**Kick-off: 3 lb combat robot**

A university combat-robotics team needs a small radio-controlled combat robot with a spinning weapon. It fights in the 3 lb class and builds its own machines. It will build three a year: one to fight, one spare and one to break in practice.

What it has to do:

- Weigh no more than 1,361 g at the class scale, without the removable weapon lock.
- Fit the team's case without the lock: 250 mm long, 225 mm wide and 110 mm high inside.
- Store at least 150 J in the weapon, and be back at fighting speed within 2 s of a hit.
- Take a 4 kN peak hit anywhere along the weapon's striking edge and fight on.
- Reach 5 m/s on painted plywood, and push until the drive slips.
- Get under an edge 5 mm off the floor, and carry an opponent of its own class, 13.4 N, on its nose.
- Drive away when it has been turned over.
- Last a three-minute match.

Event rules ask for a lock that keeps the weapon from spinning up until the robot is in the arena, a main switch that works from outside with the covers on, a visible power light, and a full stop when the radio signal is lost.

The team already owns 14.8 V, 650 mAh lithium packs, 30 × 58 × 24 mm, with XT60 plugs. The robot must use them. The arena is indoors, with grit and metal chips on the floor.

Between matches the team has 20 minutes and hand tools. The battery, a wheel or a drive motor must be changeable in that time.

This is a mid-priced machine. Money may go into the weapon, while whatever gets chewed up should be cheap to replace.

Our workshop is a small job shop for sheet, plate and turned work. It can't print flexible plastics, and three a year will not pay for moulds. One person assembles each robot.

## Design

Coordinates start at the middle of the wheel axis: x to the robot's left, y rearward, z up.

**1. What the hits and the scale demand**

Mass decides most choices. The hardest load is 4 kN at the end of the striking edge, 33 mm off centre. With the shaft's supports 110 mm apart, the nearer one takes 4 × (55 + 33)/110 = 3.2 kN. Lifting an opponent is mild by comparison.

**2. A vertical beater**

A horizontal bar throws its reaction sideways, where only wheel grip resists it. A vertical rotor whose front edge rises pushes its own nose into the floor.

A drum would also do that. A steel tube 68 mm across, 66 mm wide and only 5 mm thick weighs π × 63 × 5 × 66 × 7.85e-6 = 0.51 kg. An open frame weighs about 0.27 kg and keeps its steel in two bars far from the axis.

- The motor's 1,480 rpm/V at 14.8 V, divided by 1.385, gives 15,800 rpm.
- The bars alone hold 0.185 kg at a 25 mm radius of gyration: ½ × 0.185 × 0.025² × 1,657² = 159 J. Arms, bolts and pulley bring the estimate to 220 J.
- The frame is 42CrMo4 at 45 HRC. M4 bolts serve as teeth, so a worn tooth is a bought part.

**3. A fixed shaft, held where the hit arrives**

The beater turns on two 10 × 14 × 12 needle bearings over a fixed 10 mm shaft. Each bearing sits outside the beater's arm, 12.1 mm from the middle of the plate that holds the shaft.

- Bending is 3,200 × 12.1 = 38,700 N mm. Over the 84.8 mm³ of the 6 mm bored section that is 457 MPa, against about 600 MPa for a 16MnCr5 core.
- The case is hardened for the needles. The bore holds an oil wick.
- The shaft sits at full diameter in 4.76 mm plates of 7075 aluminium, which take the blow directly. Only what goes on into the uprights passes through M4 screws.

**4. A belt that slips**

A motor coupled directly to the rotor would take every hit. A belt keeps it behind the front wall. The toothed belt runs inside out, with its smooth back on an anodised drum.

- At 30 A the rotor gets 0.255 N m, a belt pull of 0.255/0.0153 = 17 N. The belt is estimated to slip at about 55 N.
- The motor's plate rocks on one standoff. A spring pushes it with 5 N/mm × 7.5 mm = 38 N and follows stretch.

**5. Forks from the same plates**

Each shaft plate runs forward and down into a fork. Its tip clears the floor by 0.8 mm, and the tip's top is 3.2 mm up. White polyethylene skids carry the nose.

The fork overhangs the skid's nominal front edge by 19 mm. With all 13.4 N on one tip, the worst section lies 4 mm behind it: 13.4 × 4/18.3 = 2.9 MPa.

**6. Two wheels, and ears for driving upside down**

Four driven wheels would add two 44 g gearmotors, and that mass is not there. Two rear wheels and the skids do the job.

- Each wheel has two 0.91 mm titanium rings with 12 spikes, 76.2 mm across, which bite into plywood. A polyurethane core cushions the gearbox.
- At 1,500 rpm the wheel runs at π × 0.0762 × 25 = 6.0 m/s.
- Half the robot's weight on a wheel, with friction of 0.9, asks 0.9 × 6.7 × 0.038 = 0.23 N m. The gearmotor gives 0.3 peak but only 0.17 rated, so long pushing matches heat it.
- If the wheel hung on the gearbox alone, a 600 N landing would put 600 × 10.3/6.3 = 980 MPa in the 4 mm shaft, which could bend it. A stub on the hub therefore runs in a bush in the guard.
- The uprights rise into ears 64.3 mm above the axis. Upside down, the robot stands on wheels and ears, and the rear armour still clears the floor by about 1.7 mm.

**7. A frame that gives**

The uprights are 10 mm polyethylene. Aluminium of equal mass would be 10 × 0.95/2.7 = 3.5 mm thick, too thin for 3 mm screws in its edges. Polyethylene also dents where a brittle plastic would crack.

- The walls enter the uprights with 3 mm tenons, which take shear off the screws.
- Pockets 8.5 mm deep recover mass.
- Guards and rear armour are routed from the same material, since flexible printing is out.
- The lid is 2.4 mm polycarbonate.

**8. Power, wires and the rules**

- The pack gives 0.65 × 75 = 49 A. The limits are 30 A for the weapon and 5 A for each wheel, 40 A together.
- A 40 A fuse feeds the weapon. The model has only its slots in the power board so far, and the fuse must be added. A separate 15 A fuse feeds drives and receiver, so a dead weapon leaves the robot driving.
- Battery and switch leads and the weapon controller's supply are 16 AWG. Leads go round the pack, which lifts straight out. A hood keeps them off the spinning motor.
- The screw switch is reached with a hex key through the rear armour. The power lamp shows at the top of the front wall. All three controllers are to stop without a signal.
- The lock is a T-handle hex key, cut to 75 mm and held by a ball plunger. It runs straight through the left ear into a 3.5 mm hole in the end of the beater's rear bar. Through the beater's opening it would leave the rotor roughly 80 degrees of swing, enough to strike a hand.
- At 30 A the rotor presses on the key with 0.255/0.0249 = 10 N, which puts 6 × 10 × 31/(2.9 × 7²) = 13 MPa on its polyethylene guide. The hole takes 10 of the bar's 183 mm², near the middle, where bending is least. A shallower balance ramp makes up for it.

**Making three a year**

- Routed: uprights, walls, floor, lid, guards, armour, skids and wheel cores. Inside corners need cutter radii or reliefs.
- Laser cut: fork plates, mounts, motor plate, rings, retainers and washers. In the first three, bearing and screw holes are finished in jigs.
- Turned: shaft, hubs, pulleys, spacer and standoffs.
- Milled, hardened and ground: the beater.
- Printed: the nylon tray and the lamp window.
- Also made: the coiled belt spring, the soldered power board and the battery's foam pad.
- Bought: motors, controllers, receiver, bearings, belt, mesh, plugs, switch and screws.

**Putting it together**

1. Varnish the power board's soldered joints, but keep sockets and fuse contacts clear. Weld the mesh to floor and rear wall with a hot iron, round its rim and between the slots, since glue doesn't hold on polyethylene. Screw the tray to the floor; fit board, controllers and receiver.
2. Add the front and rear walls.
3. Build each side with gearmotor, fork plate and skid. The right one also takes the weapon motor. Fit the right side.
4. Build and balance the rotor on its shaft. Hold it 10 mm nearer the motor while the belt goes on, then draw it forward and seat the shaft.
5. Fit the left side, then the belt spring and its plug from the front.
6. Fit wheels, guards, armour and rear skid.
7. With the switch off, plug in, strap down the battery and close the lid. Turn the beater by hand until the lock enters it.

For service, eight screws free the lid. A gearmotor draws out behind its wheel.

**Check against the brief**

- Mass 1,361 g: to be tested. The estimate sits on the limit with no margin, so each robot is weighed. The mesh and varnish against chips add about 1.5 g. Guard pockets 7 mm deep pay for them: at 6.5 mm the guards would weigh 3 g more. They leave 3.7 mm to wear away, 2.5 mm under the stripes and only 1.9 mm along the bevels. The missing weapon fuse and the bushes that the 4 kN hit needs would put the robot over, so the guards must then be pocketed deeper still, which leaves them even less; the rear armour's pockets already leave only 2 mm.
- Case: met, at 223 × 200 × 97 mm.
- 150 J: met, about 220 J at the motor's no-load speed on 14.8 V; 83% of that speed, or 12.3 V, is enough. What drag and a tired pack leave of it is to be tested.
- Spin-up in 2 s: to be tested. At the current limit it takes 1.6e-4 × 1,657/0.255 = 1.0 s, but torque falls near top speed.
- 4 kN hit: met for the shaft if the blow presses straight down, at 457 of about 600 MPa. A 1 mm oil hole lies in that section, on the rear side, which a blow driving rearward stretches; that peak has to be worked out before release, and the hole moved if it is too high. Not met for the frame: the hit acts 24 mm ahead of the middle of the three M4 screws in each upright, so the shaft's own screw takes about 0.6 of the 3.2 kN. That is 1,900/(4 × 10) = 48 MPa, beyond polyethylene's yield, and this hole can stretch. The lowest screw takes about 0.44, or 1,400/(4 × 10) = 35 MPa, which is also too much. Aluminium bushes round both screws must spread the load; their diameter, and the room they take from the ear's window, from the side window above the lower one and from the 7 mm of upright below it, have to be worked out. A hit above about 5 kN at the beater's end can bend the shaft.
- 5 m/s: met, 6.0 m/s at the gearmotor's 1,500 rpm. Pushing to wheel slip: met for short bursts up to a friction of 0.3/(0.0381 × 6.7) = 1.17; to be tested where the spikes dig in and grip harder. How long the gearmotors bear 0.23 N m, against 0.17 rated, has to be worked out.
- 5 mm edge: met, 3.2 mm. Carrying 13.4 N: met for strength; grip with that load is to be tested.
- Driving upside down: to be tested, with 1.7 mm of clearance. The beater then strikes downward.
- Three minutes: to be tested. An estimated mean of 9 A uses 0.45 of 0.65 Ah.
- Grit and chips: to be tested. The needle bearings have no seals, and the belt's slot in the front wall has to stay open. A metal chip can short the power board ahead of its fuses and set the pack alight, so varnish seals the board's joints, and polyethylene mesh with 0.6 mm openings covers the air slots in floor and rear; cooling, and what the belt's slot still lets in, are to be tested.
- Switch and light: met. Lock: met. Each way the key has 0.3 mm of play in the rotor and 0.9 mm from its guide, and bends by 0.1 mm, so the locked rotor swings through 2 × 1.3/24.9 = 0.10 rad, or 6 degrees. Once the key is drawn the rotor is free, so it is drawn from the side, with no hand at the nose.
- Stop on signal loss: to be tested, since it rests on how the receiver's failsafe is set.
- Team's pack: the plug fits, but the bay leaves only 0.3 mm on each side of 30 × 58 mm. The team's packs must be measured, and the bay widened if they need it.
- 20-minute service: to be tested. A belt change is slower, because fork plates, shaft and rotor come out together.
- Assembly by one person: to be tested, above all step 4, where one hand holds the rotor while the other fits the belt.
- Price: not costed.

**Still open**

The model that follows settles none of these yet, and all hold up its release:

- Before it fights: the weapon's 40 A fuse, the bushes, and the still lighter guards that pay for their mass.
- The stress peak at the shaft's oil hole, and a new place for the hole if that peak is too high.

design.py (build123d, millimetres) builds the pieces and their assembly, and ends with product, the parts list, where each made piece names the folder of its shop programs. Its other words: bodies: what moves as one, the first standing still; joins: how the copies of a body hold; joints: a tree, each at 0 in the pose drawn; holds_by: the pair that keeps a setting, or hand, or load; loose: taken away before the rest moves; stops: copies that meet at the end of a range; couples: gears, screws, belts and cables; rolls: how it runs on the floor; springs: their two ends; cables: drawn only; order: each copy with the way it comes from, and how far; show: about six seconds of the product at work; along: threaded on before the wire is fixed; wobbles: wheels off centre; in_place: wound, tied or threaded where it sits; carries: the load of its use; yearly: how many are made in a year; spec: the ratings, loads, sizes and flows of such a product; drives: what moves each axis. Part 1 of 3:

FILE: design.py
"""Die-No-Soar: a 3 lb combat robot with two cleated wheels and a belt-driven vertical beater."""
import math

from build123d import *


def sin(degrees):
    return math.sin(math.radians(degrees))


def cos(degrees):
    return math.cos(math.radians(degrees))


def tan(degrees):
    return math.tan(math.radians(degrees))


def along(start, angle, distance):
    """The point that lies that far from start, at that angle."""
    return (start[0] + distance * cos(angle), start[1] + distance * sin(angle))


# Chassis coordinates start at the middle of the wheel axis: x to the robot's left, y rearward, z up.
# Side outlines are (y, z), or (y, z, corner radius).

# Holes
CLEAR = {2: 2.2, 3: 3.4, 4: 4.5}  # for metric screws
SINK = {2: 4.5, 3: 6.8, 4: 9.0}  # countersinks for ISO 10642 heads
PILOT, PLASTIC_CLEAR, PLASTIC_SINK = 2.3, 3.2, 6.1  # for 3 mm thread-forming screws
SMALL_PILOT, SMALL_CLEAR = 1.7, 2.4  # for 2.2 mm thread-forming screws
INSERT_D, INSERT_L, INSERT_DEPTH = 4, 5, 6  # for M3 brass inserts
LEAD = 0.3  # lead-in chamfer
RELIEF = 1.7  # radius of the router's corner reliefs
PLAY = 0.2  # of tenons and pockets

# Stance
SPIKE_R, SPIKES = 38.1, 12
PITCH = 2  # nose down
AXIS_HEIGHT = SPIKE_R * cos(180 / SPIKES)  # each wheel stands on two spikes
WHEEL_TURN = 180 / SPIKES + 360 / SPIKES - PITCH

# Frame
INNER, UPRIGHT_T = 57.5, 10
OUTER = INNER + UPRIGHT_T
DECK, BELLY, COVER_T, FLOOR_T = 24, -28, 2.4, 2
TOP = DECK - COVER_T  # the lid's seat
MIDDLE = (TOP + BELLY) / 2
REAR_LEAN, REAR_EDGE, REAR_T = 15, 45.5, 10
FRONT_LEAN, FRONT_MID, FRONT_T = 28, -64.3, 9.5
SEAT_FRONT, SEAT_REAR = -40.5, 35  # the lid's wings lie between these
LID_FRONT, FLOOR_FRONT, FLOOR_STEP, FLOOR_REAR = -57, -79.5, -72, 57.5


def floor_z(y):
    return -(AXIS_HEIGHT + y * sin(PITCH)) / cos(PITCH)


def rear_y(z):
    """The sloping back of uprights, rear wall and guards."""
    return REAR_EDGE + (DECK - z) * tan(REAR_LEAN)


REAR_MID = rear_y(MIDDLE) - REAR_T / 2 / cos(REAR_LEAN)
FRONT_WALL, REAR_WALL = ((FRONT_MID, MIDDLE), 90 - FRONT_LEAN), ((REAR_MID, MIDDLE), 90 + REAR_LEAN)  # middle, slope
FRONT_SCREWS, REAR_SCREWS = (22.8, -21.4), (20, -20)  # along each wall's slope
FRONT_TENON, REAR_TENON, TENON_L = 26, 12, 3
UPRIGHT_NOSE = [(-92, 32.5, 3.5), (-102.5, 64.3, 2), (-106.8, 64.3, 2), (-128.7, 13.3, 1), (-96.2, -33, 1), (-81.3, -33, 1), (-74, BELLY, 3.5)]
EAR_WINDOW = [(-104.7, 50.5, 3.1), (-98, 26.5, RELIEF), (-118, 17.8, RELIEF)]
SIDE_WINDOW = [(-67, 12.8, 4), (-82.3, -18.7, 4), (-92.7, -18.7, RELIEF), (-111.3, 7.6, 3), (-98.5, 13.8, 6)]
UPRIGHT_POCKETS = [[(25, 3, 4), (19.5, 12.5, 2.5), (36, 12.5, 3), (41.5, -13.5, 2.5), (36, -16, 2.5), (36, -24.5, 2.5), (-6, -24.5, 2.5), (-6, -15.5, 2.5), (7, -15.5, 4), (25, -4, 4)],
                   [(-39, 4, 3), (-29.5, 1, 3), (-29.5, -18, 3), (-14, -16, 2.5), (-14, -24.5, 2.5), (-61, -24.5, 2.5), (-55.5, -13.5, 2.5), (-39, -11.5, 4)],
                   [(21, 18.5, 2.5), (5.5, 18.5, 2.5), (15, 7.5, 2.5)], [(-20, 18.5, 2.5), (-5.5, 18.5, 2.5), (-15, 7.5, 2.5)]]
LEFT_POCKET = [(-20, 7, 2.5), (-24, 13, 2.5), (-42, 13, 2.5), (-42, 7, 2.5)]  # where the right one has the standoffs
POCKET_DEPTH, REAR_POCKET_DEPTH = 8.5, 8
LID_FIELDS, LID_FIELD_R, LID_FIELD_DEPTH = [((-54, -18), (-44, 33)), ((18, 54), (-44, 33))], 5, 0.8  # thinned from below, on each side of the battery
LID_SIDE_SCREWS, FLOOR_SIDE_SCREWS = (27.5, -32.5), (40, -10, -64)
WALL_SCREW_X, LID_FRONT_SCREW, LID_REAR_SCREW, FLOOR_FRONT_SCREW, FLOOR_REAR_SCREW = 35.5, -52, 41, -75, 53
FLOOR_FRONT_X, FLOOR_REAR_X = 28, 12
COVER_SCREW_L, FRAME_SCREW_L, PILOT_DEPTH, BOSS_R = 12, 25, 11, 3.2
WALL_PILOT_DEPTH = FRAME_SCREW_L - UPRIGHT_T + 0.5
BELT_SLOT_W, BELT_SLOT = 8.5, (-16, 19.5)  # along the front wall
FRONT_SKIN, WALL_POCKET_R = 4, 2.5
FRONT_POCKETS = [[(-35, -13), (-24, -13), (-24, -22), (-4, -22), (-4, 22), (-30, 22), (-35, 17)], [(-1, -22), (24, -22), (24, 11), (-1, 11)],
                 [(27, -14), (33, -14), (38, -18), (53, -18), (53, 19), (27, 19)]]  # across, up
REAR_POCKETS = [[(-52, -16.5), (-16, -16.5), (-16, 9), (-2, 9), (-2, 16), (-52, 16)], [(16, -16.5), (52, -16.5), (52, -5.5), (36, -5.5), (36, 16), (23.5, 16), (16, 8.5)]]  # solid behind the battery
VENT, VENT_PITCH = (20, 4), 7  # slots, in threes
MESH, MESH_T = (20, 22), 0.4  # over each three, against metal chips; let into the floor, so that the tray lies flat
FLOOR_VENTS, REAR_VENTS = [(-40, 0), (40, 0), (-15, -42), (35.5, -38.5)], [(-40, 0)]  # in under the motors and the board, out at the back
LAMP_X, LAMP_W, LAMP_H, LAMP_CORNER, LAMP_LIP = 9.5, 21, 7.2, (3.5, 4), 1.5
LED_UP, LED_DEPTH, LAMP_SCREW = 26.5, 4.4, (LAMP_X, 14.5)  # along the front wall

# Rear armour and skid
ARMOUR_T, ARMOUR_SKIN, ARMOUR_H, ARMOUR_STEP = 6.35, 2, (-25, 23), (50, 1)  # the step: from where, how high
ARMOUR_SCREWS = [(x, s) for x in (-20, 30) for s in (-20.5, 19.3)]
ARMOUR_PANELS, ARMOUR_RIM = [(-64.5, -24.5), (-15.5, 25.5), (34.5, 64.5)], 3
TAIL_X, TAIL_W, TAIL_H, TAIL_FALL = 10, 28, 14, 15  # its top falls rearward by so many degrees
TAIL_T, TAIL_FOOT, TAIL_NOSE = 4.5, 10, (2, 18)  # its foot and the end of its nose, across and up the wall
TAIL_SCREWS = [(TAIL_X + i * 7, 14.5) for i in (-1, 1)]
TAIL_TOP = (DECK - MIDDLE) / cos(REAR_LEAN) - REAR_T / 2 * tan(REAR_LEAN)  # along the rear wall: the deck's edge
HEAD_SEAT, HEAD_ROOM = 3, 6.4  # under and round the heads
HEAD_STEP = (HEAD_ROOM - PLASTIC_SINK) / 2

# Forks
FORK_T = 4.76
FORK_X = INNER - FORK_T
FORK_OUTLINE = [(-61.3, 23.5, 2), (-123.5, 23.5, 1.5), (-127.8, 12.5, 2), (-116.3, -4.5, 2.5), (-157.8, -28.1, 0.5), (-157.8, -30.5, 0.5), (-87, -32.3, 2), (-61.3, 15.5, 3)]
FORK_WINDOWS = [[(-74, 13, 3), (-91.5, -19.5, 2.5), (-108.5, 6.5, 2.5), (-100, 13, 3)], [(-101, -22, 1.5), (-134, -22, 1.5), (-111.5, -10, 1.5)]]
AXLE = (-114.5, 14)
PLATE_BOLTS = [(-66.3, 18.7), (-89.5, -25.8)]
SKID_T, SKID_TOP, SKID_ENDS, SKID_SOLE = 6.35, -22.7, (-102.6, -147.8), (-110.5, -138.5)
SKID_BOLTS = [(-113.7, -26.7), (-136.2, -26.7)]

# Guards
GUARD_W, WELL_W, GUARD_LOW = 32.5, 21.8, -25
GUARD_TOP_FRONT, GUARD_NOSE, GUARD_CHIN, GUARD_HEEL = -38.5, (-63.5, -12), -43.5, (38, -20.3)
GUARD_FRONT_BEVEL, GUARD_REAR_BEVEL = (9.5, 9.5), (15, 11.3)  # across the robot, into the face
WELL_REAR, WELL_BEVEL, WELL_FRONT, WELL_CORNER = 35, 3.2, (-40.5, 14.6), 35  # the front wall of the well leans back above its corner
GUARD_REAR = 12.5  # the rear pair of screws runs on into the rear wall
NOSE_SCREWS, HEEL_SCREWS = [(-46.5, 5), (-56, -8)], [along(*REAR_WALL, j * GUARD_REAR) for j in (1, -1)]
GUARD_SCREWS, GUARD_SCREW_L, GUARD_GRIP = NOSE_SCREWS + HEEL_SCREWS, 30, 12  # each runs so far into the frame
NOSE_SEAT, HEEL_SEAT = GUARD_SCREW_L - GUARD_GRIP, FRAME_SCREW_L - GUARD_GRIP  # their heads, from the upright
GUARD_PEGS, PEG_L, PEG_PLAY = [((-46, -4.5), 8), (REAR_WALL[0], 6)], 3, 0.06  # they place the bush and take the blows
STRIPE_FIELD = [(30.5, 17.5), (41, -21.2), (-43.5, -21.2), (-48, -16.3), (-24.5, 17.5)]
STRIPE_MID, STRIPE_ANGLE, STRIPE_PITCH, STRIPE_W, STRIPE_DEPTH, STRIPE_R = 2, 29, 17.2, 6.3, 1.2, 0.85
GUARD_PANEL, PANEL_DEPTH = [(17, -5), (5.5, -25.5), (5.5, -36.5), (17, -36.5)], 0.8  # (across, up the front face)
FLANK_POCKET, FLANK_DEPTH, FLANK_RIB = [(35, 21), (46.5, -22), (-40, -22), (-40, 7), (-30, 21)], 7, 3
CHIN_POCKET, GUARD_R = [(-43, -10.5), (-43, -22), (-59.5, -11.5)], 3.3

# Wheels
RING_X, RING_T, RING_OD, RING_ID = 70.3, 0.91, 70, 61.6
SPIKE_ROOT, SPIKE_TIP = 3.6, 0.8
LUGS, LUG_CIRCLE, LUG_R = 6, 32, 2.8
CORE_W, CORE_RIM, CORE_HUB, SPOKE_W = 10.8, (27.2, 29.5), 8.5, 3.6
HUB_D, HUB_FLANGE, HUB_FLANGE_T, HUB_NECK = 11, 22, 1.5, 8
HUB_ENDS, HUB_SHOULDER = (-1.7, 22.8), 15  # from the core's inner face
HUB_SCREW_R, SET_SCREW_TURN = 8.9, 30
CORE_X = RING_X + RING_T
BUSH_D, BUSH_OD, BUSH_L, BUSH_FLANGE, BUSH_T = 6, 8, 6, 12, 1  # flanged plain bush 6 x 8 x 6
BUSH_SEAT, HUB_STUB = BUSH_OD - 0.03, BUSH_D - 0.05  # reamed; a running fit

# Drive gearmotors: 22 mm brushless planetary, four M2 on an 18 mm circle
GEARBOX_D, GEARBOX_L, GEARMOTOR_D, GEARMOTOR_L = 22, 15, 23, 34.3
GEARBOX_BOSS, GEARBOX_PCD, MOTOR_SHAFT, SHAFT_FLAT, DRIVE_SHAFT_L = (10, 1.5), 18, 4, 0.5, 25
SHAFT_END = 0.5  # chamfer
PLATE_T, MOUNT_R, MOUNT_BOLT, MOUNT_EAR = 2.66, 13.5, 17, 5
LEAD_WAY = (7, 15)  # width and reach of the notch that passes the motor's leads
MOUNT_BORE, GEARBOX_ROOM = GEARBOX_BOSS[0] + 0.1, GEARMOTOR_D + 2 * PLAY  # the gearmotor draws out with its mount
GEARBOX_HOLES = [along((0, 0), 45 + 90 * k, GEARBOX_PCD / 2) for k in range(4)]
GEARBOX_X = OUTER - PLATE_T
HUB_FLOOR = GEARBOX_X + DRIVE_SHAFT_L - CORE_X  # the hub stops on the shaft's end

# Beater: x across, y rearward, z up, from the shaft's middle
ROTOR_TURN = -66.5  # its keyhole then meets the weapon lock
BEATER_W, BEATER_T, ARM_W = 66, 19.05, 10
BEATER_Y, OPENING_Y, OPENING_R, BEATER_EDGE = (-29, 30), (-17.9, 20.4), 3.3, 1
BEATER_DROP = 0.67  # the frame hangs below the axis by as much as balances the bolt ends
BALANCE_CUT, BALANCE_DEPTH = (10, 23), 2.85  # a ramp in the rear bar
TOOTH_ROW, TOOTH_HOLES, TOOTH_PITCH, BOLT_HOLE = -23.3, 7, 9.4, 4.1
BOLT_X = TOOTH_PITCH * (TOOTH_HOLES - 1) / 2
SHORT_BOLTS, LONG_BOLTS = [(x, TOOTH_ROW) for x in (-BOLT_X, 0, BOLT_X)], [(x, y) for x in (-BOLT_X, BOLT_X) for y in (-15.5, 17)]
BALANCE_BOLT = (5.5, 25.2)
BEATER_TOP, BEATER_UNDER = BEATER_T / 2 - BEATER_DROP, -BEATER_T / 2 - BEATER_DROP
SHAFT_BORE, SHAFT_CENTRE, SHAFT_INSERT = 6, 7, (6.5, 8)  # the insert: outside, length
OIL_FILLER, OIL_FEED, FILLER_TURN, WICK_L = 2, 1, 30, 94
NEEDLE_BEARING_BORE = 10  # HK1012
NEEDLE_BEARING_OD = 14  # outside diameter, once pressed in
NEEDLE_BEARING_L = 12  # width
NEEDLE_BEARING_NEEDLE = 1.5  # needle diameter
NEEDLE_BEARING_N = 18  # needles
NEEDLE_BEARING_WALL = 0.5  # cup wall
SHAFT_D, BEARING_SEAT = NEEDLE_BEARING_BORE - 0.02, NEEDLE_BEARING_OD - 0.03  # f6 and R7, as the cups turn
ARM_IN, ARM_OUT = BEATER_W / 2 - ARM_W, BEATER_W / 2
BEARING_X = 37  # inner end of the bearing, which lies half way between the beater's arm and the fork plate
ROTOR_BORE, ROTOR_END = 10.8, 51.6
SPIGOT_D, SPIGOT_L, SLEEVE_SEAT = NEEDLE_BEARING_OD, ARM_W - PLAY, 17  # of the pulley hub and the spacer
SLEEVE_D = SLEEVE_SEAT - 0.06
HUB_BOLTS = [(10.8, 4), (-10.8, -4)]
SHIM_T, RETAINER_R, RETAINER_EAR, RETAINER_BORE, WASHER_D = 0.91, 8, 3.4, 10.5, (10.2, 17)

# Belt drive
FLANGE_D, HUB_BOSS_D, HUB_BOSS_L, HUB_RIM_T = 35, 29, 5.5, 1
DRUM_D, DRUM_RIM, DRUM_RIM_T, CHEEK_D, CHEEK_T = 29, 35, 2.5, 40, 3
CHEEK_RECESS, LIGHT_HOLE = 1, 4
LIGHT_HOLES = [along((0, 0), math.degrees(math.atan2(*HUB_BOLTS[0][::-1])) + 30 * k, math.hypot(*HUB_BOLTS[0])) for k in range(12) if k % 6]
DRUM_X = ARM_OUT + HUB_BOSS_L + HUB_RIM_T
DRUM_L = ROTOR_END - CHEEK_T - DRUM_X
PULLEY_HUB_L = ROTOR_END - CHEEK_T + CHEEK_RECESS - PLAY - ARM_OUT
BELT_W, BELT_PITCH, BELT_TEETH = 6, 3, 78  # HTD 234-3M, run inside out so that it slips on a hit
BELT_BACK, BELT_LAND, BELT_TOOTH = 0.8, 0.38, (2.2, 1.2, 1.15)  # tooth: root, tip, height
BELT_X = DRUM_X + (DRUM_L - DRUM_RIM_T) / 2
PINION_D, PINION_FLANGE, PINION_W, PINION_RIM, PINION_HUB = 20.5, 25, 7, 1, (11, 6)
PINION_HOLE, PINION_HOLES = 3.5, [along((0, 0), 45 * k, 7.5) for k in range(8)]
BELT_SPAN, BELT_DIP = 75.5, 18.7
BELT_EASE = 10  # the rotor is held so much nearer to the motor while the belt goes on
MOTOR = along(AXLE, -BELT_DIP, BELT_SPAN)
RATIO = (DRUM_D + 2 * BELT_BACK) / (PINION_D + 2 * BELT_BACK)

# Weapon motor: 28 mm outrunner, M3 at 16 and 19 mm
MOTOR_D, MOTOR_BASE, MOTOR_L, MOTOR_SHAFT_L, MOTOR_KV = 28, 5, 32, 19.5, 1480
MOTOR_HOLES, MOTOR_SHAFT_ROOM = [(8, 0), (-8, 0), (0, 9.5), (0, -9.5)], 6
STANDOFFS, STANDOFF_D, STANDOFF_L, STANDOFF_FOOT, STANDOFF_TAP = [(-39, 11.5), (-25, 8), (-22.7, -11)], 6.5, 20, (10, 1.2), 8
MOTOR_X = INNER - STANDOFF_L - PLATE_T

# Belt tensioner: the motor plate rocks on the first standoff, and a spring pushes its foot rearward
PIVOT_D, PIVOT_PLAY, SLOT_W, ROCK = 4.5, 0.06, 4.8, 4  # it rocks so many degrees each way
PLATE_PLAY = 0.2  # under the screws' heads, so that the thickest sheet still rocks
SPRING_OD, SPRING_WIRE, SPRING_COILS, SPRING_FREE, SPRING_L = 6, 0.9, 10, 24.5, 17
SPRING_X, SPRING_Y, SPRING_Z = -MOTOR_X - PLATE_T / 2, -55, -22.5  # its seat on the plate
SPRING_SEAT, SPRING_PEG, PLUG_D, PLUG_L = 7, (3, 2.6), 8, 6  # peg: length, height

VOLTS = 14.8
TRAY_T, TRAY_FIT, TRAY_X, POST_R = 1, 0.3, 57, 2.6
TRAY_TOP = BELLY + TRAY_T
BATTERY, BATTERY_Y, BED_Z, PAD_T, BAY_H, BAY_T = (30, 58, 24), 5.5, -25, 2, 12, 1.5
STRAP_W, STRAP_T = 16, 0.8
HOOD_R, HOOD_X = MOTOR_D / 2 + 2.5, (-28, 1)
TRAY_SCREWS = [(-19.5, -24.5), (-19.5, 24), (19.5, 24), (19.5, -8), (52, -9), (37.5, -62.6)]
TRAY_RIBS, RIB_H = [((-41, 41), (21.1, 22.9)), ((18.5, 20.3), (-59, -8)), ((50.2, 52), (-59, -9)), ((18.5, 52), (-22, -20.2))], 4  # across, along
CLIP_LIP, CLIP_BACK = 1.5, 1.8
BOARD, BOARD_AT, BOARD_T = (38, 44), (37.5, -37, -22.5), 1.6
BOARD_HOLES = [(-15.5, 18.5), (10.5, 18.5)]  # where a driver reaches them from above; the front edge lies in a groove
XT60_AT, SWITCH_PADS = (-12, 5.6), ((12, 11.5), 6, 2.15)  # the switch's leads are soldered in: place, pitch, hole
XT30_AT = {"weapon": (-1.5, -5.5), "right drive": (11.5, -5.5), "left drive": (11.5, 3.5)}
JST_AT, JST_WAYS = {"receiver": (-1, 11), "lamp": (-12.5, -6)}, {"receiver": 3, "lamp": 2}
WEAPON_FUSE_AT, WEAPON_FUSE_PINS = (0, -14), (9.3, 6, 2)  # blade fuse, ISO 8820-3 type C, soldered in: pitch, slot
FUSE_AT, FUSE_HOLDER, FUSE_PINS = (-2.5, 17.8), (16, 6.7, 7.4), (9.92, 3.4, 1.78)  # pitch each way, hole
FUSE, FUSE_BLADE = (10.9, 3.8, 9.3), (2.8, 0.8, 7)  # mini blade fuse, ISO 8820-3 type F
XT60, XT30, MR30 = (15.5, 8.1, 15.5, 7.5), (10.2, 5.2, 10.7, 6.5), (12, 5.4, 7, 6)  # socket: width, thickness, height, depth
XT60_PINS, XT30_PINS, MR30_PITCH, JST_PINS = (7.2, 4.5), (5, 1.8), 3.5, (2, 0.75)  # pitch, hole
JST = {name: (ways * JST_PINS[0] + 1.9, 4.5, 6, 4.5) for name, ways in JST_WAYS.items()}
PLUG_GRIP, XT60_GRIP = 6, 8.5
SOCKET_WALL, PLUG_PRESS, HEADER_PITCH, HEADER_PIN = 0.6, 0.02, 2.54, 0.64
DRIVE_ESC, DRIVE_ESC_AT, DRIVE_SOCKET = (24, 6.5, 13), (41.5, 17.5), 3.5
WEAPON_ESC, WEAPON_ESC_AT, WEAPON_SOCKET = (36, 7.5, 19), (-22.2, -2), 6
RECEIVER, RECEIVER_AT, SERVO_PLUG, SERVO_SINK = (25, 17, 8), (-43, 33.5), (2.5, 7.8, 14), 4
SERVO_AT = [(-9.5 + HEADER_PITCH * k, -2.5) for k in range(4)]
SWITCH, SWITCH_AT, SWITCH_HOLES, SWITCH_TABS = (12.7, 12.7, 6.35), (44, 3), 4.3, 2.5  # on the rear wall
KEYHOLE = 7.5  # for the switch's hex key

# Weapon lock: a T-handle hex key
LOCK_AT, ROTOR_KEYHOLE = (INNER, -104, 36.6), (3.5, 11.5)  # the key runs straight into the end of the beater's rear bar; hole: diameter, depth
KEY_D, KEY_TIP, KEY_COLLAR, KEY_BEND, KEY_BIT = 3, -35, 40.5, 58, 34.5
LOCK_WEB, WEB_SILL, LOCK_BORE, LOCK_MOUTH = 7, 32.5, 3.1, 4  # the key's guide; it fills the top of the left ear's window, where a loose key would only lie wedged
PLUNGER_D, PLUNGER_L, PLUNGER_BALL, PLUNGER_ALONG, PLUNGER_NOSE = 4, 9, 2.5, 6.4, 1.7  # its nose stands so far from the blade's middle
PLUNGER_PILOT, PLUNGER_DEPTH = 3.3, 9.7  # tapped M4
# Handle sections: place along the handle, middle along the blade, half depth, half thickness
HANDLE_TOP = [(21.3, 58, 6.4, 6.4), (17, 58.4, 8.2, 7.6), (11, 59.4, 10.2, 8.6)]
HANDLE_GRIP = [HANDLE_TOP[-1], (3, 59.8, 11.4, 9.2), (-6, 60, 11, 9), (-17, 59.4, 8.6, 7.8)]
HANDLE_END = [HANDLE_GRIP[-1], (-21.5, 59, 7.4, 6.9), (-24.5, 58.8, 5.4, 5.2), (-26, 58.6, 2.4, 2.4)]
HANDLE_NECK = [(44, 0, 7.4, 6.8), (48, 2, 10.5, 7.2), (54, 3.5, 15.5, 7.4)]  # along the blade, offset, half length, half thickness
HANDLE_SEAM, HANDLE_HOLE = [(21, 49), (11.5, 56.5), (13, 72)], ((-21, 58.6), 4.5)  # along the handle, along the blade

CHASSIS = Pos(0, 0, AXIS_HEIGHT) * Rot(PITCH, 0, 0)
ON_FRONT = Pos(0, FRONT_MID, MIDDLE) * Rot(FRONT_WALL[1], 0, 0)  # y up the wall, z forward
ON_REAR = Pos(0, REAR_MID, MIDDLE) * Rot(REAR_WALL[1], 0, 0)  # y up the wall, z forward
ON_ROTOR = Pos(0, *AXLE) * Rot(-ROTOR_TURN, 0, 0)
ON_LOCK = Pos(*LOCK_AT) * Rot(0, 90, 0) * Rot(0, 0, 180)  # z along the blade, x along the handle
LOCK_EXIT = ON_LOCK * Pos(0, 0, UPRIGHT_T)  # on the ear's outer face
ON_PLUNGER = Pos((ON_LOCK * Pos(0, 0, PLUNGER_ALONG)).position) * Rot(90, 0, 0)  # on the blade's middle, z forward
PLUNGER_MOUTH = ON_PLUNGER * Pos(0, 0, -PLUNGER_DEPTH - 0.6) * Rot(180, 0, 0)  # on the ear's rear edge
ON_PLUG = Pos(SPRING_X, SPRING_Y - SPRING_L - PLUG_L, SPRING_Z) * Rot(90, 0, 0)  # on its outer end, z forward
BASE, FLIP = (Align.CENTER, Align.CENTER, Align.MIN), Rot(180, 0, 0)


# Sketches and features that several pieces share

def outline(corners):
    """A polygon; a third number rounds that corner."""
    with BuildSketch(mode=Mode.PRIVATE) as shape:
        points = [c[:2] for c in corners]
        clockwise = sum(a[0] * b[1] - a[1] * b[0] for a, b in zip(points, points[1:] + points[:1])) < 0
        Polygon(*(points[::-1] if clockwise else points), align=None)
        for corner in corners:
            if len(corner) > 2 and corner[2]:
                fillet(shape.vertices().sort_by_distance((*corner[:2], 0))[0], corner[2])
    return shape.sketch


def rounded(corners, radius):
    return outline([(*corner, radius) for corner in corners])


def panel(across, up, radius):
    return rounded([(across[0], up[0]), (across[1], up[0]), (across[1], up[1]), (across[0], up[1])], radius)


def lozenge(radius, ears, ear_radius):
    """A disc drawn out to an ear at each of the places."""
    with BuildSketch(mode=Mode.PRIVATE) as shape:
        Circle(radius)
        for ear in ears:
            reach, angle = math.hypot(*ear), math.degrees(math.atan2(ear[1], ear[0]))
            spread = math.degrees(math.acos((radius - ear_radius) / reach))
            Polygon(along((0, 0), angle - spread, radius), along(ear, angle - spread, ear_radius), along(ear, angle + spread, ear_radius), along((0, 0), angle + spread, radius), align=None)
            with Locations(ear):
                Circle(ear_radius)
    return shape.sketch


def vents(places):
    with BuildSketch(mode=Mode.PRIVATE) as shape:
        with Locations(*places):
            with GridLocations(VENT_PITCH, 0, 3, 1):
                SlotOverall(*VENT, rotation=90)
    return shape.sketch


def turned(profile):
    """A solid of revolution about z from (radius, z) corners."""
    with BuildPart(mode=Mode.PRIVATE) as body:
        with BuildSketch(Plane.XZ):
            add(outline(profile))
        revolve(axis=Axis.Z)
    return body.part


def sunk_hole(hole, sink, depth):
    """The room of a countersunk hole, from z = 0 down."""
    return turned([(0, 0), (sink / 2, 0), (hole / 2, (hole - sink) / 2), (hole / 2, -depth), (0, -depth)])


def pilot_hole(diameter, depth):
    """The room of a blind drilled hole, from z = 0 down."""
    return turned([(0, 0), (diameter / 2, 0), (diameter / 2, -depth), (0, -depth - diameter / 2 / tan(59))])


# Frame

def upright_outline():
    with BuildSketch(mode=Mode.PRIVATE) as shape:
        add(outline([(REAR_EDGE, DECK), (SEAT_REAR, DECK), (SEAT_REAR, TOP), (SEAT_FRONT, TOP), (SEAT_FRONT, DECK), *UPRIGHT_NOSE, (rear_y(BELLY), BELLY)]))
        with Locations((SEAT_REAR - RELIEF, TOP), (SEAT_FRONT + RELIEF, TOP)):
            Circle(RELIEF, mode=Mode.SUBTRACT)
    return shape.sketch


def mortise(wall, length, thickness):
    """The pocket for a wall's tenon, with reliefs in its corners."""
    with BuildSketch(mode=Mode.PRIVATE) as shape:
        with Locations(Location(wall[0], wall[1])):
            Rectangle(length + PLAY, thickness + PLAY)
            with GridLocations(length + PLAY - 1.3 * RELIEF, thickness + PLAY - 1.3 * RELIEF, 2, 2):
                Circle(RELIEF)
    return shape.sketch


def mortises():
    return [mortise(FRONT_WALL, FRONT_TENON, FRONT_T), mortise(REAR_WALL, REAR_TENON, REAR_T)]


def mount_outline(more=0):
    """The third ear covers the notch for the leads."""
    return lozenge(MOUNT_R + more, [*MOUNT_BOLTS, (0, LEAD_WAY[1] - MOUNT_EAR / 2)], MOUNT_EAR + more)


def gearbox_way():
    """The hole for the gearmotor, with a notch for its leads."""
    with BuildSketch(mode=Mode.PRIVATE) as shape:
        Circle(GEARBOX_ROOM / 2)
        add(panel((-LEAD_WAY[0] / 2, LEAD_WAY[0] / 2), (0, LEAD_WAY[1]), RELIEF))
    return shape.sketch


def under_web():
    """What is left open of the left ear's window."""
    with BuildSketch(mode=Mode.PRIVATE) as shape:
        add(outline(EAR_WINDOW))
        add(panel((-2 * INNER - DECK, 0), (0, WEB_SILL), 0), mode=Mode.INTERSECT)
        fillet(shape.vertices().group_by(Axis.Y)[-1], RELIEF)
    return shape.sketch


def lead_in(diameter, depth):
    """The room of a flat-bottomed hole with a chamfered mouth, from z = 0 down."""
    return sunk_hole(diameter, diameter + 2 * LEAD, depth)


WALL_SCREWS = [along(*FRONT_WALL, s) for s in FRONT_SCREWS] + [along(*REAR_WALL, s) for s in REAR_SCREWS]
MOUNT_BOLTS = [(MOUNT_BOLT, 0), (-MOUNT_BOLT, 0)]
LID_HOLE, FLOOR_HOLE = (INSERT_D, INSERT_DEPTH), (PILOT, PILOT_DEPTH)
UPRIGHT_EDGE_HOLES = [(y, TOP, -1, LID_HOLE) for y in LID_SIDE_SCREWS] + [(y, BELLY, 1, FLOOR_HOLE) for y in FLOOR_SIDE_SCREWS]  # y, z, way in, size
IN_UPRIGHT = Plane.YZ.offset(INNER).location.inverse()


def upright_body():
    """What both uprights share. Inner face on z = 0."""
    with BuildPart(mode=Mode.PRIVATE) as upright:
        extrude(upright_outline(), UPRIGHT_T)
        for window in (outline(SIDE_WINDOW), gearbox_way()):
            extrude(window, UPRIGHT_T, mode=Mode.SUBTRACT)
        for pocket in UPRIGHT_POCKETS:
            extrude(outline(pocket), POCKET_DEPTH, mode=Mode.SUBTRACT)
        for pocket in mortises():
            extrude(pocket, TENON_L + PLAY, mode=Mode.SUBTRACT)
        extrude(Pos(0, 0, UPRIGHT_T) * mount_outline(PLAY / 2), -PLATE_T, mode=Mode.SUBTRACT)
        with Locations(*MOUNT_BOLTS):
            Hole(CLEAR[3] / 2)
        with Locations(*GUARD_SCREWS):
            Hole(PILOT / 2)
        for at, diameter in GUARD_PEGS:
            with Locations((*at, UPRIGHT_T)):
                add(lead_in(diameter, PEG_L + PLAY), mode=Mode.SUBTRACT)
        with Locations(*[(*at, UPRIGHT_T) for at in (AXLE, *PLATE_BOLTS)]):
            add(sunk_hole(CLEAR[4], SINK[4], UPRIGHT_T), mode=Mode.SUBTRACT)
        with Locations(*[(*at, UPRIGHT_T) for at in WALL_SCREWS]):
            add(sunk_hole(PLASTIC_CLEAR, PLASTIC_SINK, UPRIGHT_T), mode=Mode.SUBTRACT)
        for y, z, way, size in UPRIGHT_EDGE_HOLES:
            with Locations(Location((y, z, UPRIGHT_T / 2), (90 * way, 0, 0))):
                add(pilot_hole(*size), mode=Mode.SUBTRACT)
    return upright.part


def make_left_upright():
    """A web in the ear's window guides the weapon lock, and takes the plunger that grips it."""
    with BuildPart() as upright:
        add(upright_body())
        extrude(outline(LEFT_POCKET), POCKET_DEPTH, mode=Mode.SUBTRACT)
        extrude(outline(EAR_WINDOW), UPRIGHT_T - LOCK_WEB, mode=Mode.SUBTRACT)
        extrude(under_web(), UPRIGHT_T, mode=Mode.SUBTRACT)
        with Locations(IN_UPRIGHT * LOCK_EXIT * Pos(0, 0, LOCK_BORE)):
            add(sunk_hole(LOCK_BORE, LOCK_MOUTH + 2 * LOCK_BORE, 2 * UPRIGHT_T), mode=Mode.SUBTRACT)
        with Locations(IN_UPRIGHT * PLUNGER_MOUTH):
            add(pilot_hole(PLUNGER_PILOT, PLUNGER_DEPTH + 1.1), mode=Mode.SUBTRACT)
            Cylinder(PLUNGER_D / 2, 2 * PLUNGER_DEPTH, mode=Mode.SUBTRACT)
    return upright.part


def make_right_upright():
    """With holes for the weapon motor's standoffs."""
    with BuildPart() as upright:
        add(mirror(upright_body(), Plane.XY, mode=Mode.PRIVATE))
        extrude(outline(EAR_WINDOW), -UPRIGHT_T, mode=Mode.SUBTRACT)
        with Locations(*[Location((*at, -UPRIGHT_T), (180, 0, 0)) for at in STANDOFFS]):
            add(sunk_hole(CLEAR[3], SINK[3], UPRIGHT_T), mode=Mode.SUBTRACT)
    return upright.part


def make_fork_plate():
    """Lines an upright, seats the weapon shaft at its full diameter and runs out into the fork."""
    with BuildPart() as plate:
        extrude(outline(FORK_OUTLINE), FORK_T)
        for window in FORK_WINDOWS:
            extrude(outline(window), FORK_T, mode=Mode.SUBTRACT)
        with Locations(*PLATE_BOLTS, *SKID_BOLTS):
            Hole(CLEAR[4] / 2)
        with Locations((*AXLE, FORK_T), Location((*AXLE, 0), (180, 0, 0))):
            add(lead_in(NEEDLE_BEARING_BORE, FORK_T / 2), mode=Mode.SUBTRACT)  # reamed H7
    return plate.part


def skid_outline():
    return outline([*[(y, SKID_TOP, 1.2) for y in SKID_ENDS], *[(y, floor_z(y), 5) for y in SKID_SOLE[::-1]]])


def make_skid():
    with BuildPart() as skid:
        extrude(skid_outline(), SKID_T)
        with Locations(*SKID_BOLTS):
            Hole(CLEAR[4] / 2)
    return skid.part


def wall_section(lean, thickness):
    """A leaning wall between floor and lid, as (up the wall, forward); lean is positive toward the rear."""
    half, skew = (TOP - BELLY) / 2 / cos(lean), thickness / 2 * tan(lean)
    return [(half + skew, -thickness / 2), (half - skew, thickness / 2), (-half - skew, thickness / 2), (-half + skew, -thickness / 2)]


def wall_end(i, tenon):
    """What the router takes off one end of a wall, to leave the tenon with its lead-ins."""
    tip, beyond = INNER + TENON_L, INNER + 3 * TENON_L
    with BuildSketch(mode=Mode.PRIVATE) as shape:
        for j in (-1, 1):
            add(outline([(i * x, j * s) for x, s in [(INNER, tenon / 2), (tip - 2 * LEAD, tenon / 2), (tip, tenon / 2 - 2 * LEAD), (beyond, tenon / 2 - 2 * LEAD), (beyond, 35), (INNER, 35)]]))
            with Locations((i * INNER, j * (tenon / 2 + RELIEF))):
                Circle(RELIEF)
    return shape.sketch


def wall_holes(place, lid_y, floor_x, floor_y, ends):
    """The holes in a wall's edges, as (place on the wall, size); ends: (up the wall, depth)."""
    chassis = place.inverse()
    return ([(chassis * Pos(i * WALL_SCREW_X, lid_y, TOP), LID_HOLE) for i in (-1, 1)] + [(chassis * Pos(i * floor_x, floor_y, BELLY) * FLIP, FLOOR_HOLE) for i in (-1, 1)]
            + [(Location((i * INNER, s, 0), (0, 90 * i, 0)), (PILOT, depth)) for i in (-1, 1) for s, depth in ends])


def wall_body(section, tenon, holes):
    with BuildPart(mode=Mode.PRIVATE) as wall:
        extrude(Plane.YZ * outline(section), INNER + TENON_L, both=True)
        for i in (-1, 1):
            extrude(wall_end(i, tenon), UPRIGHT_T, both=True, mode=Mode.SUBTRACT)
        for place, size in holes:
            with Locations(place):
                add(pilot_hole(*size), mode=Mode.SUBTRACT)
    return wall.part


FRONT_SECTION, REAR_SECTION = wall_section(FRONT_LEAN, FRONT_T), wall_section(-REAR_LEAN, REAR_T)
FRONT_EDGE_HOLES = wall_holes(ON_FRONT, LID_FRONT_SCREW, FLOOR_FRONT_X, FLOOR_FRONT_SCREW, [(s, WALL_PILOT_DEPTH) for s in FRONT_SCREWS])
REAR_EDGE_HOLES = wall_holes(ON_REAR, LID_REAR_SCREW, FLOOR_REAR_X, FLOOR_REAR_SCREW, [(s, WALL_PILOT_DEPTH) for s in REAR_SCREWS] + [(j * GUARD_REAR, TENON_L) for j in (-1, 1)])
LED_SEAT = Location((LAMP_X, LED_UP, -FRONT_T / 2 - LAMP_LIP), (180, 0, 0))
SWITCH_SCREWS = [(SWITCH_AT[0] + i * SWITCH_HOLES, SWITCH_AT[1] - SWITCH_HOLES) for i in (-1, 1)]


def lamp_outline(more=0):
    """The notch in the top of the front wall."""
    half, low = LAMP_W / 2 + more, FRONT_SECTION[1][0] - LAMP_H - more
    return outline([(LAMP_X + i * x, s, r) for i in (1, -1) for x, s, r in [(half - LAMP_CORNER[0], low, RELIEF), (half, low + LAMP_CORNER[1], RELIEF), (half, 35, 0)][::i]])


def belt_slot():
    return panel((-BELT_X - BELT_SLOT_W / 2, -BELT_X + BELT_SLOT_W / 2), BELT_SLOT, 2)


def make_front_wall():
    """Outer face up: x across, y up the wall."""
    with BuildPart() as wall:
        add(wall_body(FRONT_SECTION, FRONT_TENON, FRONT_EDGE_HOLES))
        for corners in FRONT_POCKETS:
            extrude(Pos(0, 0, -FRONT_T / 2) * rounded(corners, WALL_POCKET_R), FRONT_T - FRONT_SKIN, mode=Mode.SUBTRACT)
        for opening in (belt_slot(), lamp_outline(PLAY / 2)):
            extrude(opening, FRONT_T, both=True, mode=Mode.SUBTRACT)
        with Locations(Location((*LAMP_SCREW, -FRONT_T / 2), (180, 0, 0))):
            add(pilot_hole(SMALL_PILOT, INSERT_DEPTH), mode=Mode.SUBTRACT)
        with Locations(ON_FRONT.inverse() * ON_PLUG):
            Cylinder(PLUG_D / 2, 2 * FRONT_T, mode=Mode.SUBTRACT)  # M8, for the belt spring's plug
    return wall.part


def make_lamp_window():
    """Fills the notch under the lid; its flange is screwed to the back of the wall. Placed as the front wall."""
    with BuildPart() as window:
        extrude(lamp_outline(), FRONT_T, both=True)
        extrude(Plane.YZ * outline(FRONT_SECTION), INNER, both=True, mode=Mode.INTERSECT)
        with BuildSketch(Plane.XY.offset(-FRONT_T / 2)):
            with Locations((LAMP_X, 0)):
                add(outline([(i * x, s, 1) for i in (1, -1) for x, s in [(BOSS_R, LAMP_SCREW[1] - BOSS_R), (LAMP_W / 2 + LAMP_LIP, LED_UP - 5), (LAMP_W / 2 + LAMP_LIP, FRONT_SECTION[0][0])][::i]]))
        extrude(amount=-LAMP_LIP)
        with Locations(LAMP_SCREW):
            Hole(SMALL_CLEAR / 2)
        with Locations(LED_SEAT):
            Hole(1.55, LED_DEPTH)
    return window.part


def make_rear_wall():
    """Inner face up: x across, y up the wall"""
    with BuildPart() as wall:
        add(wall_body(REAR_SECTION, REAR_TENON, REAR_EDGE_HOLES))
        for corners in REAR_POCKETS:
            extrude(Pos(0, 0, REAR_T / 2) * rounded(corners, WALL_POCKET_R), -REAR_POCKET_DEPTH, mode=Mode.SUBTRACT)
        extrude(vents(REAR_VENTS), REAR_T, both=True, mode=Mode.SUBTRACT)
        with Locations(*ARMOUR_SCREWS, *TAIL_SCREWS):
            Hole(PILOT / 2)
        with Locations(*SWITCH_SCREWS):
            Hole(SMALL_PILOT / 2)
        with Locations(SWITCH_AT):
            Hole(KEYHOLE / 2)
    return wall.part


def armour_outline():
    """Its top steps up at both ends, and is notched for the rear skid."""
    (low, top), (step, rise), notch = ARMOUR_H, ARMOUR_STEP, TAIL_W / 2 + PLAY
    halves = [[(i * OUTER, low, 1.5), (i * OUTER, top + rise, 1.5), (i * step, top + rise), (i * (step - 3 * rise), top, 5),
               (TAIL_X + i * notch, top), (TAIL_X + i * notch, TAIL_FOOT - RELIEF, RELIEF)][::i] for i in (1, -1)]
    return outline(halves[0] + halves[1])


def armour_panels():
    return [panel(across, (ARMOUR_H[0] + ARMOUR_RIM, (TAIL_FOOT - RELIEF if across[0] < TAIL_X < across[1] else ARMOUR_H[1]) - ARMOUR_RIM), 3) for across in ARMOUR_PANELS]


def make_rear_armour():
    """Lies on the rear wall with z = 0; its outside is at -z."""
    with BuildPart() as armour:
        extrude(armour_outline(), -ARMOUR_T)
        for pocket in armour_panels():
            extrude(Pos(0, 0, -ARMOUR_SKIN) * pocket, -ARMOUR_T, mode=Mode.SUBTRACT)
        with Locations(*[Location((*at, -ARMOUR_T), (180, 0, 0)) for at in ARMOUR_SCREWS]):
            CounterBoreHole(PLASTIC_CLEAR / 2, HEAD_ROOM / 2, ARMOUR_T - HEAD_SEAT)
        extrude(vents(REAR_VENTS), -ARMOUR_T, mode=Mode.SUBTRACT)
        with Locations(SWITCH_AT):
            Hole(KEYHOLE / 2)
    return armour.part


TAIL_BEVEL = tan(REAR_LEAN + TAIL_FALL)
TAIL_SECTION = [(TAIL_TOP, 0), (TAIL_FOOT, 0), (TAIL_FOOT, -TAIL_H), (TAIL_TOP - TAIL_H * TAIL_BEVEL, -TAIL_H)]


def tail_nose():
    """What stands out from the rear skid's foot."""
    return outline([(TAIL_X + i * x, s, r) for i in (1, -1) for x, s, r in [(*TAIL_NOSE, 3), (TAIL_W / 2, TAIL_TOP - TAIL_T * TAIL_BEVEL, 0), (TAIL_W / 2, TAIL_TOP, 0)][::i]])


def make_rear_skid():
    """A tab behind the deck. It falls rearward, so that upside down it clears the floor by 2 mm and more. Placed as the rear armour."""
    with BuildPart() as skid:
        extrude(panel((TAIL_X - TAIL_W / 2, TAIL_X + TAIL_W / 2), (TAIL_FOOT, TAIL_TOP), 0), -TAIL_T)
        extrude(tail_nose(), -TAIL_H)
        extrude(Plane.YZ * outline(TAIL_SECTION), INNER, both=True, mode=Mode.INTERSECT)
        with Locations(*[Location((*at, -TAIL_T), (180, 0, 0)) for at in TAIL_SCREWS]):
            add(sunk_hole(PLASTIC_CLEAR, PLASTIC_SINK, TAIL_T), mode=Mode.SUBTRACT)
    return skid.part


EDGE_X = INNER + UPRIGHT_T / 2
LID_SCREWS = [(i * x, y) for i in (-1, 1) for x, y in [(WALL_SCREW_X, LID_FRONT_SCREW), (WALL_SCREW_X, LID_REAR_SCREW), *[(EDGE_X, y) for y in LID_SIDE_SCREWS]]]
FLOOR_WALL_SCREWS = [(i * x, y) for i in (-1, 1) for x, y in ((FLOOR_FRONT_X, FLOOR_FRONT_SCREW), (FLOOR_REAR_X, FLOOR_REAR_SCREW))]
FLOOR_UPRIGHT_SCREWS = [(i * EDGE_X, y) for i in (-1, 1) for y in FLOOR_SIDE_SCREWS]
FLOOR_SCREWS = TRAY_SCREWS + FLOOR_WALL_SCREWS + FLOOR_UPRIGHT_SCREWS


def winged(ends, wings):
    """A cover that lies between the uprights, with a wing over each, and reliefs in the corners."""
    body = INNER - PLAY
    with BuildSketch(mode=Mode.PRIVATE) as shape:
        add(panel((-body, body), ends, 1))
        add(panel((-OUTER, OUTER), wings, 1))
        with Locations(*[(i * (body - 0.6), y + j * (RELIEF - 0.1)) for i in (-1, 1) for y, end, j in zip(wings, ends, (-1, 1)) if y != end]):
            Circle(RELIEF, mode=Mode.SUBTRACT)
    return shape.sketch


def lid_outline():
    return winged((LID_FRONT, REAR_EDGE - PLAY), (SEAT_FRONT + PLAY, SEAT_REAR - PLAY))


def floor_outline():
    return winged((FLOOR_FRONT, FLOOR_REAR), (FLOOR_STEP, FLOOR_REAR))


def make_lid():
    with BuildPart() as lid:
        extrude(lid_outline(), COVER_T)
        for field in LID_FIELDS:
            extrude(panel(*field, LID_FIELD_R), LID_FIELD_DEPTH, mode=Mode.SUBTRACT)
        with Locations(*[(*at, COVER_T) for at in LID_SCREWS]):
            add(sunk_hole(CLEAR[3], SINK[3], COVER_T), mode=Mode.SUBTRACT)
    return lid.part


def make_floor_plate():
    """Underside on z = 0"""
    with BuildPart() as floor:
        extrude(floor_outline(), FLOOR_T)
        extrude(vents(FLOOR_VENTS), FLOOR_T, mode=Mode.SUBTRACT)
        for at in FLOOR_VENTS:
            extrude(Pos(*at, FLOOR_T) * mesh_outline(PLAY / 2), -MESH_T, mode=Mode.SUBTRACT)
        with Locations(*[Location((*at, 0), (180, 0, 0)) for at in FLOOR_SCREWS]):
            add(sunk_hole(PLASTIC_CLEAR, PLASTIC_SINK, FLOOR_T), mode=Mode.SUBTRACT)
    return floor.part


def mesh_outline(more=0):
    x, y = MESH[0] / 2 + more, MESH[1] / 2 + more
    return panel((-x, x), (-y, y), 2)


def make_vent_mesh():
    """Woven, but drawn as a plain sheet"""
    with BuildPart() as mesh:
        extrude(mesh_outline(), MESH_T)
    return mesh.part


def guard_face(top, low):
    """The plane of a guard's sloping face: x across the robot, y along the slope, z out of the front face and into the rear one."""
    return Plane(origin=(*top, 0), x_dir=(0, 0, 1), z_dir=(low[1] - top[1], top[0] - low[0], 0))


GUARD_FRONT, GUARD_BACK = guard_face((GUARD_TOP_FRONT, DECK), GUARD_NOSE), guard_face((REAR_EDGE, DECK), (rear_y(GUARD_LOW), GUARD_LOW))
GUARD_BEVELS = [(GUARD_FRONT, GUARD_FRONT_BEVEL, 1), (GUARD_BACK, GUARD_REAR_BEVEL, -1)]  # face, size, the way out of it


def guard_outline():
    return outline([(REAR_EDGE, DECK), (GUARD_TOP_FRONT, DECK, 1.5), (*GUARD_NOSE, 1), (GUARD_CHIN, GUARD_LOW), (GUARD_HEEL[0], GUARD_LOW), (rear_y(GUARD_HEEL[1]), GUARD_HEEL[1], 1)])


def well_rear(z):
    return (WELL_REAR + rear_y(z) - REAR_EDGE, z)


def well_outline():
    """The wheel's room, open above and below."""
    top, low = DECK + UPRIGHT_T, GUARD_LOW - UPRIGHT_T
    return outline([(WELL_FRONT[0] + (top - WELL_FRONT[1]) * tan(WELL_CORNER), top), (*WELL_FRONT, 4), (WELL_FRONT[0], low), well_rear(low), well_rear(top)])


def flank_pockets():
    """On each side of the rib that carries the bush."""
    with BuildSketch(mode=Mode.PRIVATE) as shape:
        add(outline(FLANK_POCKET))
        Circle(BUSH_FLANGE / 2 + 1, mode=Mode.SUBTRACT)
        Rectangle(FLANK_RIB, 2 * DECK, mode=Mode.SUBTRACT)
        fillet(shape.vertices(), GUARD_R)
    return shape.sketch


def head_notches():
    """The rear screws' heads lie in notches that open to the back"""
    with BuildSketch(mode=Mode.PRIVATE) as shape:
        with Locations(*[Location(along(at, REAR_LEAN, HEAD_ROOM / 2), REAR_LEAN) for at in HEEL_SCREWS]):
            SlotCenterToCenter(HEAD_ROOM, HEAD_ROOM)
    return shape.sketch

def stripes():
    with BuildSketch(mode=Mode.PRIVATE) as shape:
        with Locations(Location((STRIPE_MID, 0), STRIPE_ANGLE)):
            with GridLocations(0, STRIPE_PITCH, 1, 3):
                Rectangle(4 * SPIKE_R, STRIPE_W)
        add(outline(STRIPE_FIELD), mode=Mode.INTERSECT)
        fillet(shape.vertices(), STRIPE_R)
    return shape.sketch


def make_left_guard():
    """Lies on the upright with z = 0."""
    with BuildPart() as guard:
        extrude(guard_outline(), GUARD_W)
        for face, (across, into), out in GUARD_BEVELS:
            corner = [(GUARD_W - 2 * across, out * into), (GUARD_W + across, -2 * out * into), (GUARD_W + across, out * into)]
            extrude(face.location * (Plane.XZ * outline(corner)), 3 * DECK, both=True, mode=Mode.SUBTRACT)
        extrude(well_outline(), WELL_W, mode=Mode.SUBTRACT)
        chamfer(guard.edges().sort_by_distance((*well_rear(0), WELL_W))[0], WELL_BEVEL)
        extrude(rounded(CHIN_POCKET, GUARD_R), WELL_W + FLANK_DEPTH, mode=Mode.SUBTRACT)
        extrude(Pos(0, 0, WELL_W - WELL_BEVEL) * flank_pockets(), WELL_BEVEL + FLANK_DEPTH, mode=Mode.SUBTRACT)
        extrude(Pos(0, 0, GUARD_W) * stripes(), -STRIPE_DEPTH, mode=Mode.SUBTRACT)
        extrude(GUARD_FRONT * rounded(GUARD_PANEL, STRIPE_R), -PANEL_DEPTH, mode=Mode.SUBTRACT)
        for at, diameter in GUARD_PEGS:
            with Locations((*at, -PEG_L)):
                Cylinder((diameter - PEG_PLAY) / 2, PEG_L, align=BASE)
        with Locations(*[(*at, GUARD_W) for at in NOSE_SCREWS]):
            Hole(HEAD_ROOM / 2, GUARD_W - NOSE_SEAT - HEAD_STEP)
        extrude(Pos(0, 0, HEEL_SEAT + HEAD_STEP) * head_notches(), GUARD_W, mode=Mode.SUBTRACT)
        with Locations(*[(*at, NOSE_SEAT + HEAD_STEP) for at in NOSE_SCREWS], *[(*at, HEEL_SEAT + HEAD_STEP) for at in HEEL_SCREWS]):
            add(sunk_hole(PLASTIC_CLEAR, HEAD_ROOM, GUARD_W), mode=Mode.SUBTRACT)
        Hole(BUSH_SEAT / 2)
    return guard.part


def make_right_guard():
    with BuildPart() as guard:
        add(mirror(make_left_guard(), Plane.XY, mode=Mode.PRIVATE))
    return guard.part


# Wheels

def make_cleat_ring():
    with BuildPart() as ring:
        with BuildSketch():
            Circle(RING_OD / 2)
            Circle(RING_ID / 2, mode=Mode.SUBTRACT)
            with PolarLocations(0, SPIKES):
                Polygon((RING_OD / 2 - 0.3, -SPIKE_ROOT / 2), (SPIKE_R, -SPIKE_TIP / 2), (SPIKE_R, SPIKE_TIP / 2), (RING_OD / 2 - 0.3, SPIKE_ROOT / 2), align=None)
            with PolarLocations(LUG_CIRCLE, LUGS):
                Circle(LUG_R)
                Circle(CLEAR[2] / 2, mode=Mode.SUBTRACT)
        extrude(amount=RING_T)
    return ring.part


CORE_PILOTS, CORE_LUGS = [along((0, 0), 120 * k, HUB_SCREW_R) for k in range(3)], [along((0, 0), 360 / LUGS * k, LUG_CIRCLE) for k in range(LUGS)]
CORE_BORE = HUB_D + PLAY / 2


def core_outline():
    with BuildSketch(mode=Mode.PRIVATE) as shape:
        Circle(CORE_RIM[1])
        Circle(CORE_RIM[0], mode=Mode.SUBTRACT)
        Circle(CORE_HUB)
        with PolarLocations(LUG_CIRCLE / 2, LUGS):
            Rectangle(LUG_CIRCLE, SPOKE_W)
        with PolarLocations((CORE_RIM[1] - 1 + LUG_CIRCLE) / 2, LUGS):
            Rectangle(LUG_CIRCLE - CORE_RIM[1] + 1, 2 * LUG_R)
        fillet([corner for corner in shape.vertices() if math.hypot(corner.X, corner.Y) < LUG_CIRCLE], RELIEF)
        with Locations(*CORE_LUGS):
            Circle(LUG_R)
    return shape.sketch


def make_wheel_core():
    with BuildPart() as core:
        extrude(core_outline(), CORE_W)
        with Locations((0, 0, CORE_W)):
            add(lead_in(CORE_BORE, CORE_W), mode=Mode.SUBTRACT)
        with Locations(*CORE_LUGS):
            Hole(CLEAR[2] / 2)
        with Locations(*CORE_PILOTS):
            Hole(SMALL_PILOT / 2)
        with Locations(Pos(0, 0, CORE_W / 2) * Rot(0, 0, SET_SCREW_TURN) * Rot(0, 90, 0)):
            Cylinder(CLEAR[3] / 2, LUG_CIRCLE, align=BASE, mode=Mode.SUBTRACT)  # the way to the set screw
    return core.part


def make_wheel_hub():
    """Stops on the end of the gearmotor's shaft and grips its flat; its solid stub runs in the guard's bush"""
    low, high = HUB_ENDS
    with BuildPart() as hub:
        add(turned([(MOTOR_SHAFT / 2 + LEAD, low), (HUB_D / 2 - LEAD, low), (HUB_D / 2, low + LEAD), (HUB_D / 2, CORE_W), (HUB_FLANGE / 2, CORE_W), (HUB_FLANGE / 2, CORE_W + HUB_FLANGE_T),
                    (HUB_NECK / 2, CORE_W + HUB_FLANGE_T), (HUB_NECK / 2, HUB_SHOULDER), (HUB_STUB / 2, HUB_SHOULDER), (HUB_STUB / 2, high - 2 * LEAD), (HUB_STUB / 2 - 2 * LEAD, high), (0, high),
                    (0, HUB_FLOOR), (MOTOR_SHAFT / 2 - 0.1, HUB_FLOOR), (MOTOR_SHAFT / 2 - 0.1, HUB_FLOOR - SHAFT_END + 0.1), (MOTOR_SHAFT / 2, HUB_FLOOR - SHAFT_END), (MOTOR_SHAFT / 2, low + LEAD)]))
        with Locations(*CORE_PILOTS):
            Hole(SMALL_CLEAR / 2)
        with Locations(Pos(0, 0, CORE_W / 2) * Rot(0, 0, SET_SCREW_TURN) * Rot(0, 90, 0)):
            Cylinder(1.5, HUB_D, align=BASE, mode=Mode.SUBTRACT)  # M3
    return hub.part


def make_gearmotor_mount():
    """Let into the upright's outer face"""
    with BuildPart() as mount:
        extrude(mount_outline(), PLATE_T)
        Hole(MOUNT_BORE / 2)
        with Locations((0, 0, PLATE_T)):
            with Locations(*GEARBOX_HOLES):
                add(sunk_hole(CLEAR[2], SINK[2], PLATE_T), mode=Mode.SUBTRACT)
            with Locations(*MOUNT_BOLTS):
                add(sunk_hole(CLEAR[3], SINK[3], PLATE_T), mode=Mode.SUBTRACT)
    return mount.part


def make_gearmotor():
    with BuildPart() as case:
        boss, rise = GEARBOX_BOSS
        add(turned([(0, -GEARMOTOR_L), (GEARMOTOR_D / 2, -GEARMOTOR_L, 1.5), (GEARMOTOR_D / 2, -GEARBOX_L), (GEARBOX_D / 2, -GEARBOX_L), (GEARBOX_D / 2, -LEAD), (GEARBOX_D / 2 - LEAD, 0),
                    (boss / 2, 0), (boss / 2, rise - LEAD), (boss / 2 - LEAD, rise), (MOTOR_SHAFT / 2 + 0.02, rise), (MOTOR_SHAFT / 2 + 0.02, -10), (0, -10)]))
        with Locations(*GEARBOX_HOLES):
            Hole(1, 4)  # M2
    return case.part


def flatted_shaft(start, end, flat_from):
    with BuildPart(mode=Mode.PRIVATE) as shaft:
        add(turned([(0, start), (MOTOR_SHAFT / 2, start), (MOTOR_SHAFT / 2, end - SHAFT_END), (MOTOR_SHAFT / 2 - SHAFT_END, end), (0, end)]))
        with Locations((MOTOR_SHAFT - SHAFT_FLAT, 0, flat_from)):
            Box(MOTOR_SHAFT, MOTOR_SHAFT, end, align=BASE, mode=Mode.SUBTRACT)
    return shaft.part


def make_gearmotor_shaft():
    return flatted_shaft(-9.9, DRIVE_SHAFT_L, 5)


def make_wheel_bush():
    return turned([(BUSH_D / 2, BUSH_T - BUSH_L), (BUSH_OD / 2 - LEAD, BUSH_T - BUSH_L), (BUSH_OD / 2, BUSH_T - BUSH_L + 0.5), (BUSH_OD / 2, 0), (BUSH_FLANGE / 2, 0), (BUSH_FLANGE / 2, BUSH_T),
                   (BUSH_D / 2 + LEAD, BUSH_T), (BUSH_D / 2, BUSH_T - LEAD)])


# Weapon

def beater_outline():
    return panel((-ARM_OUT, ARM_OUT), BEATER_Y, BEATER_EDGE)


def beater_opening():
    return panel((-ARM_IN, ARM_IN), OPENING_Y, OPENING_R)


BEATER_HOLES = [(k * TOOTH_PITCH - BOLT_X, TOOTH_ROW) for k in range(TOOTH_HOLES)] + LONG_BOLTS + [BALANCE_BOLT]
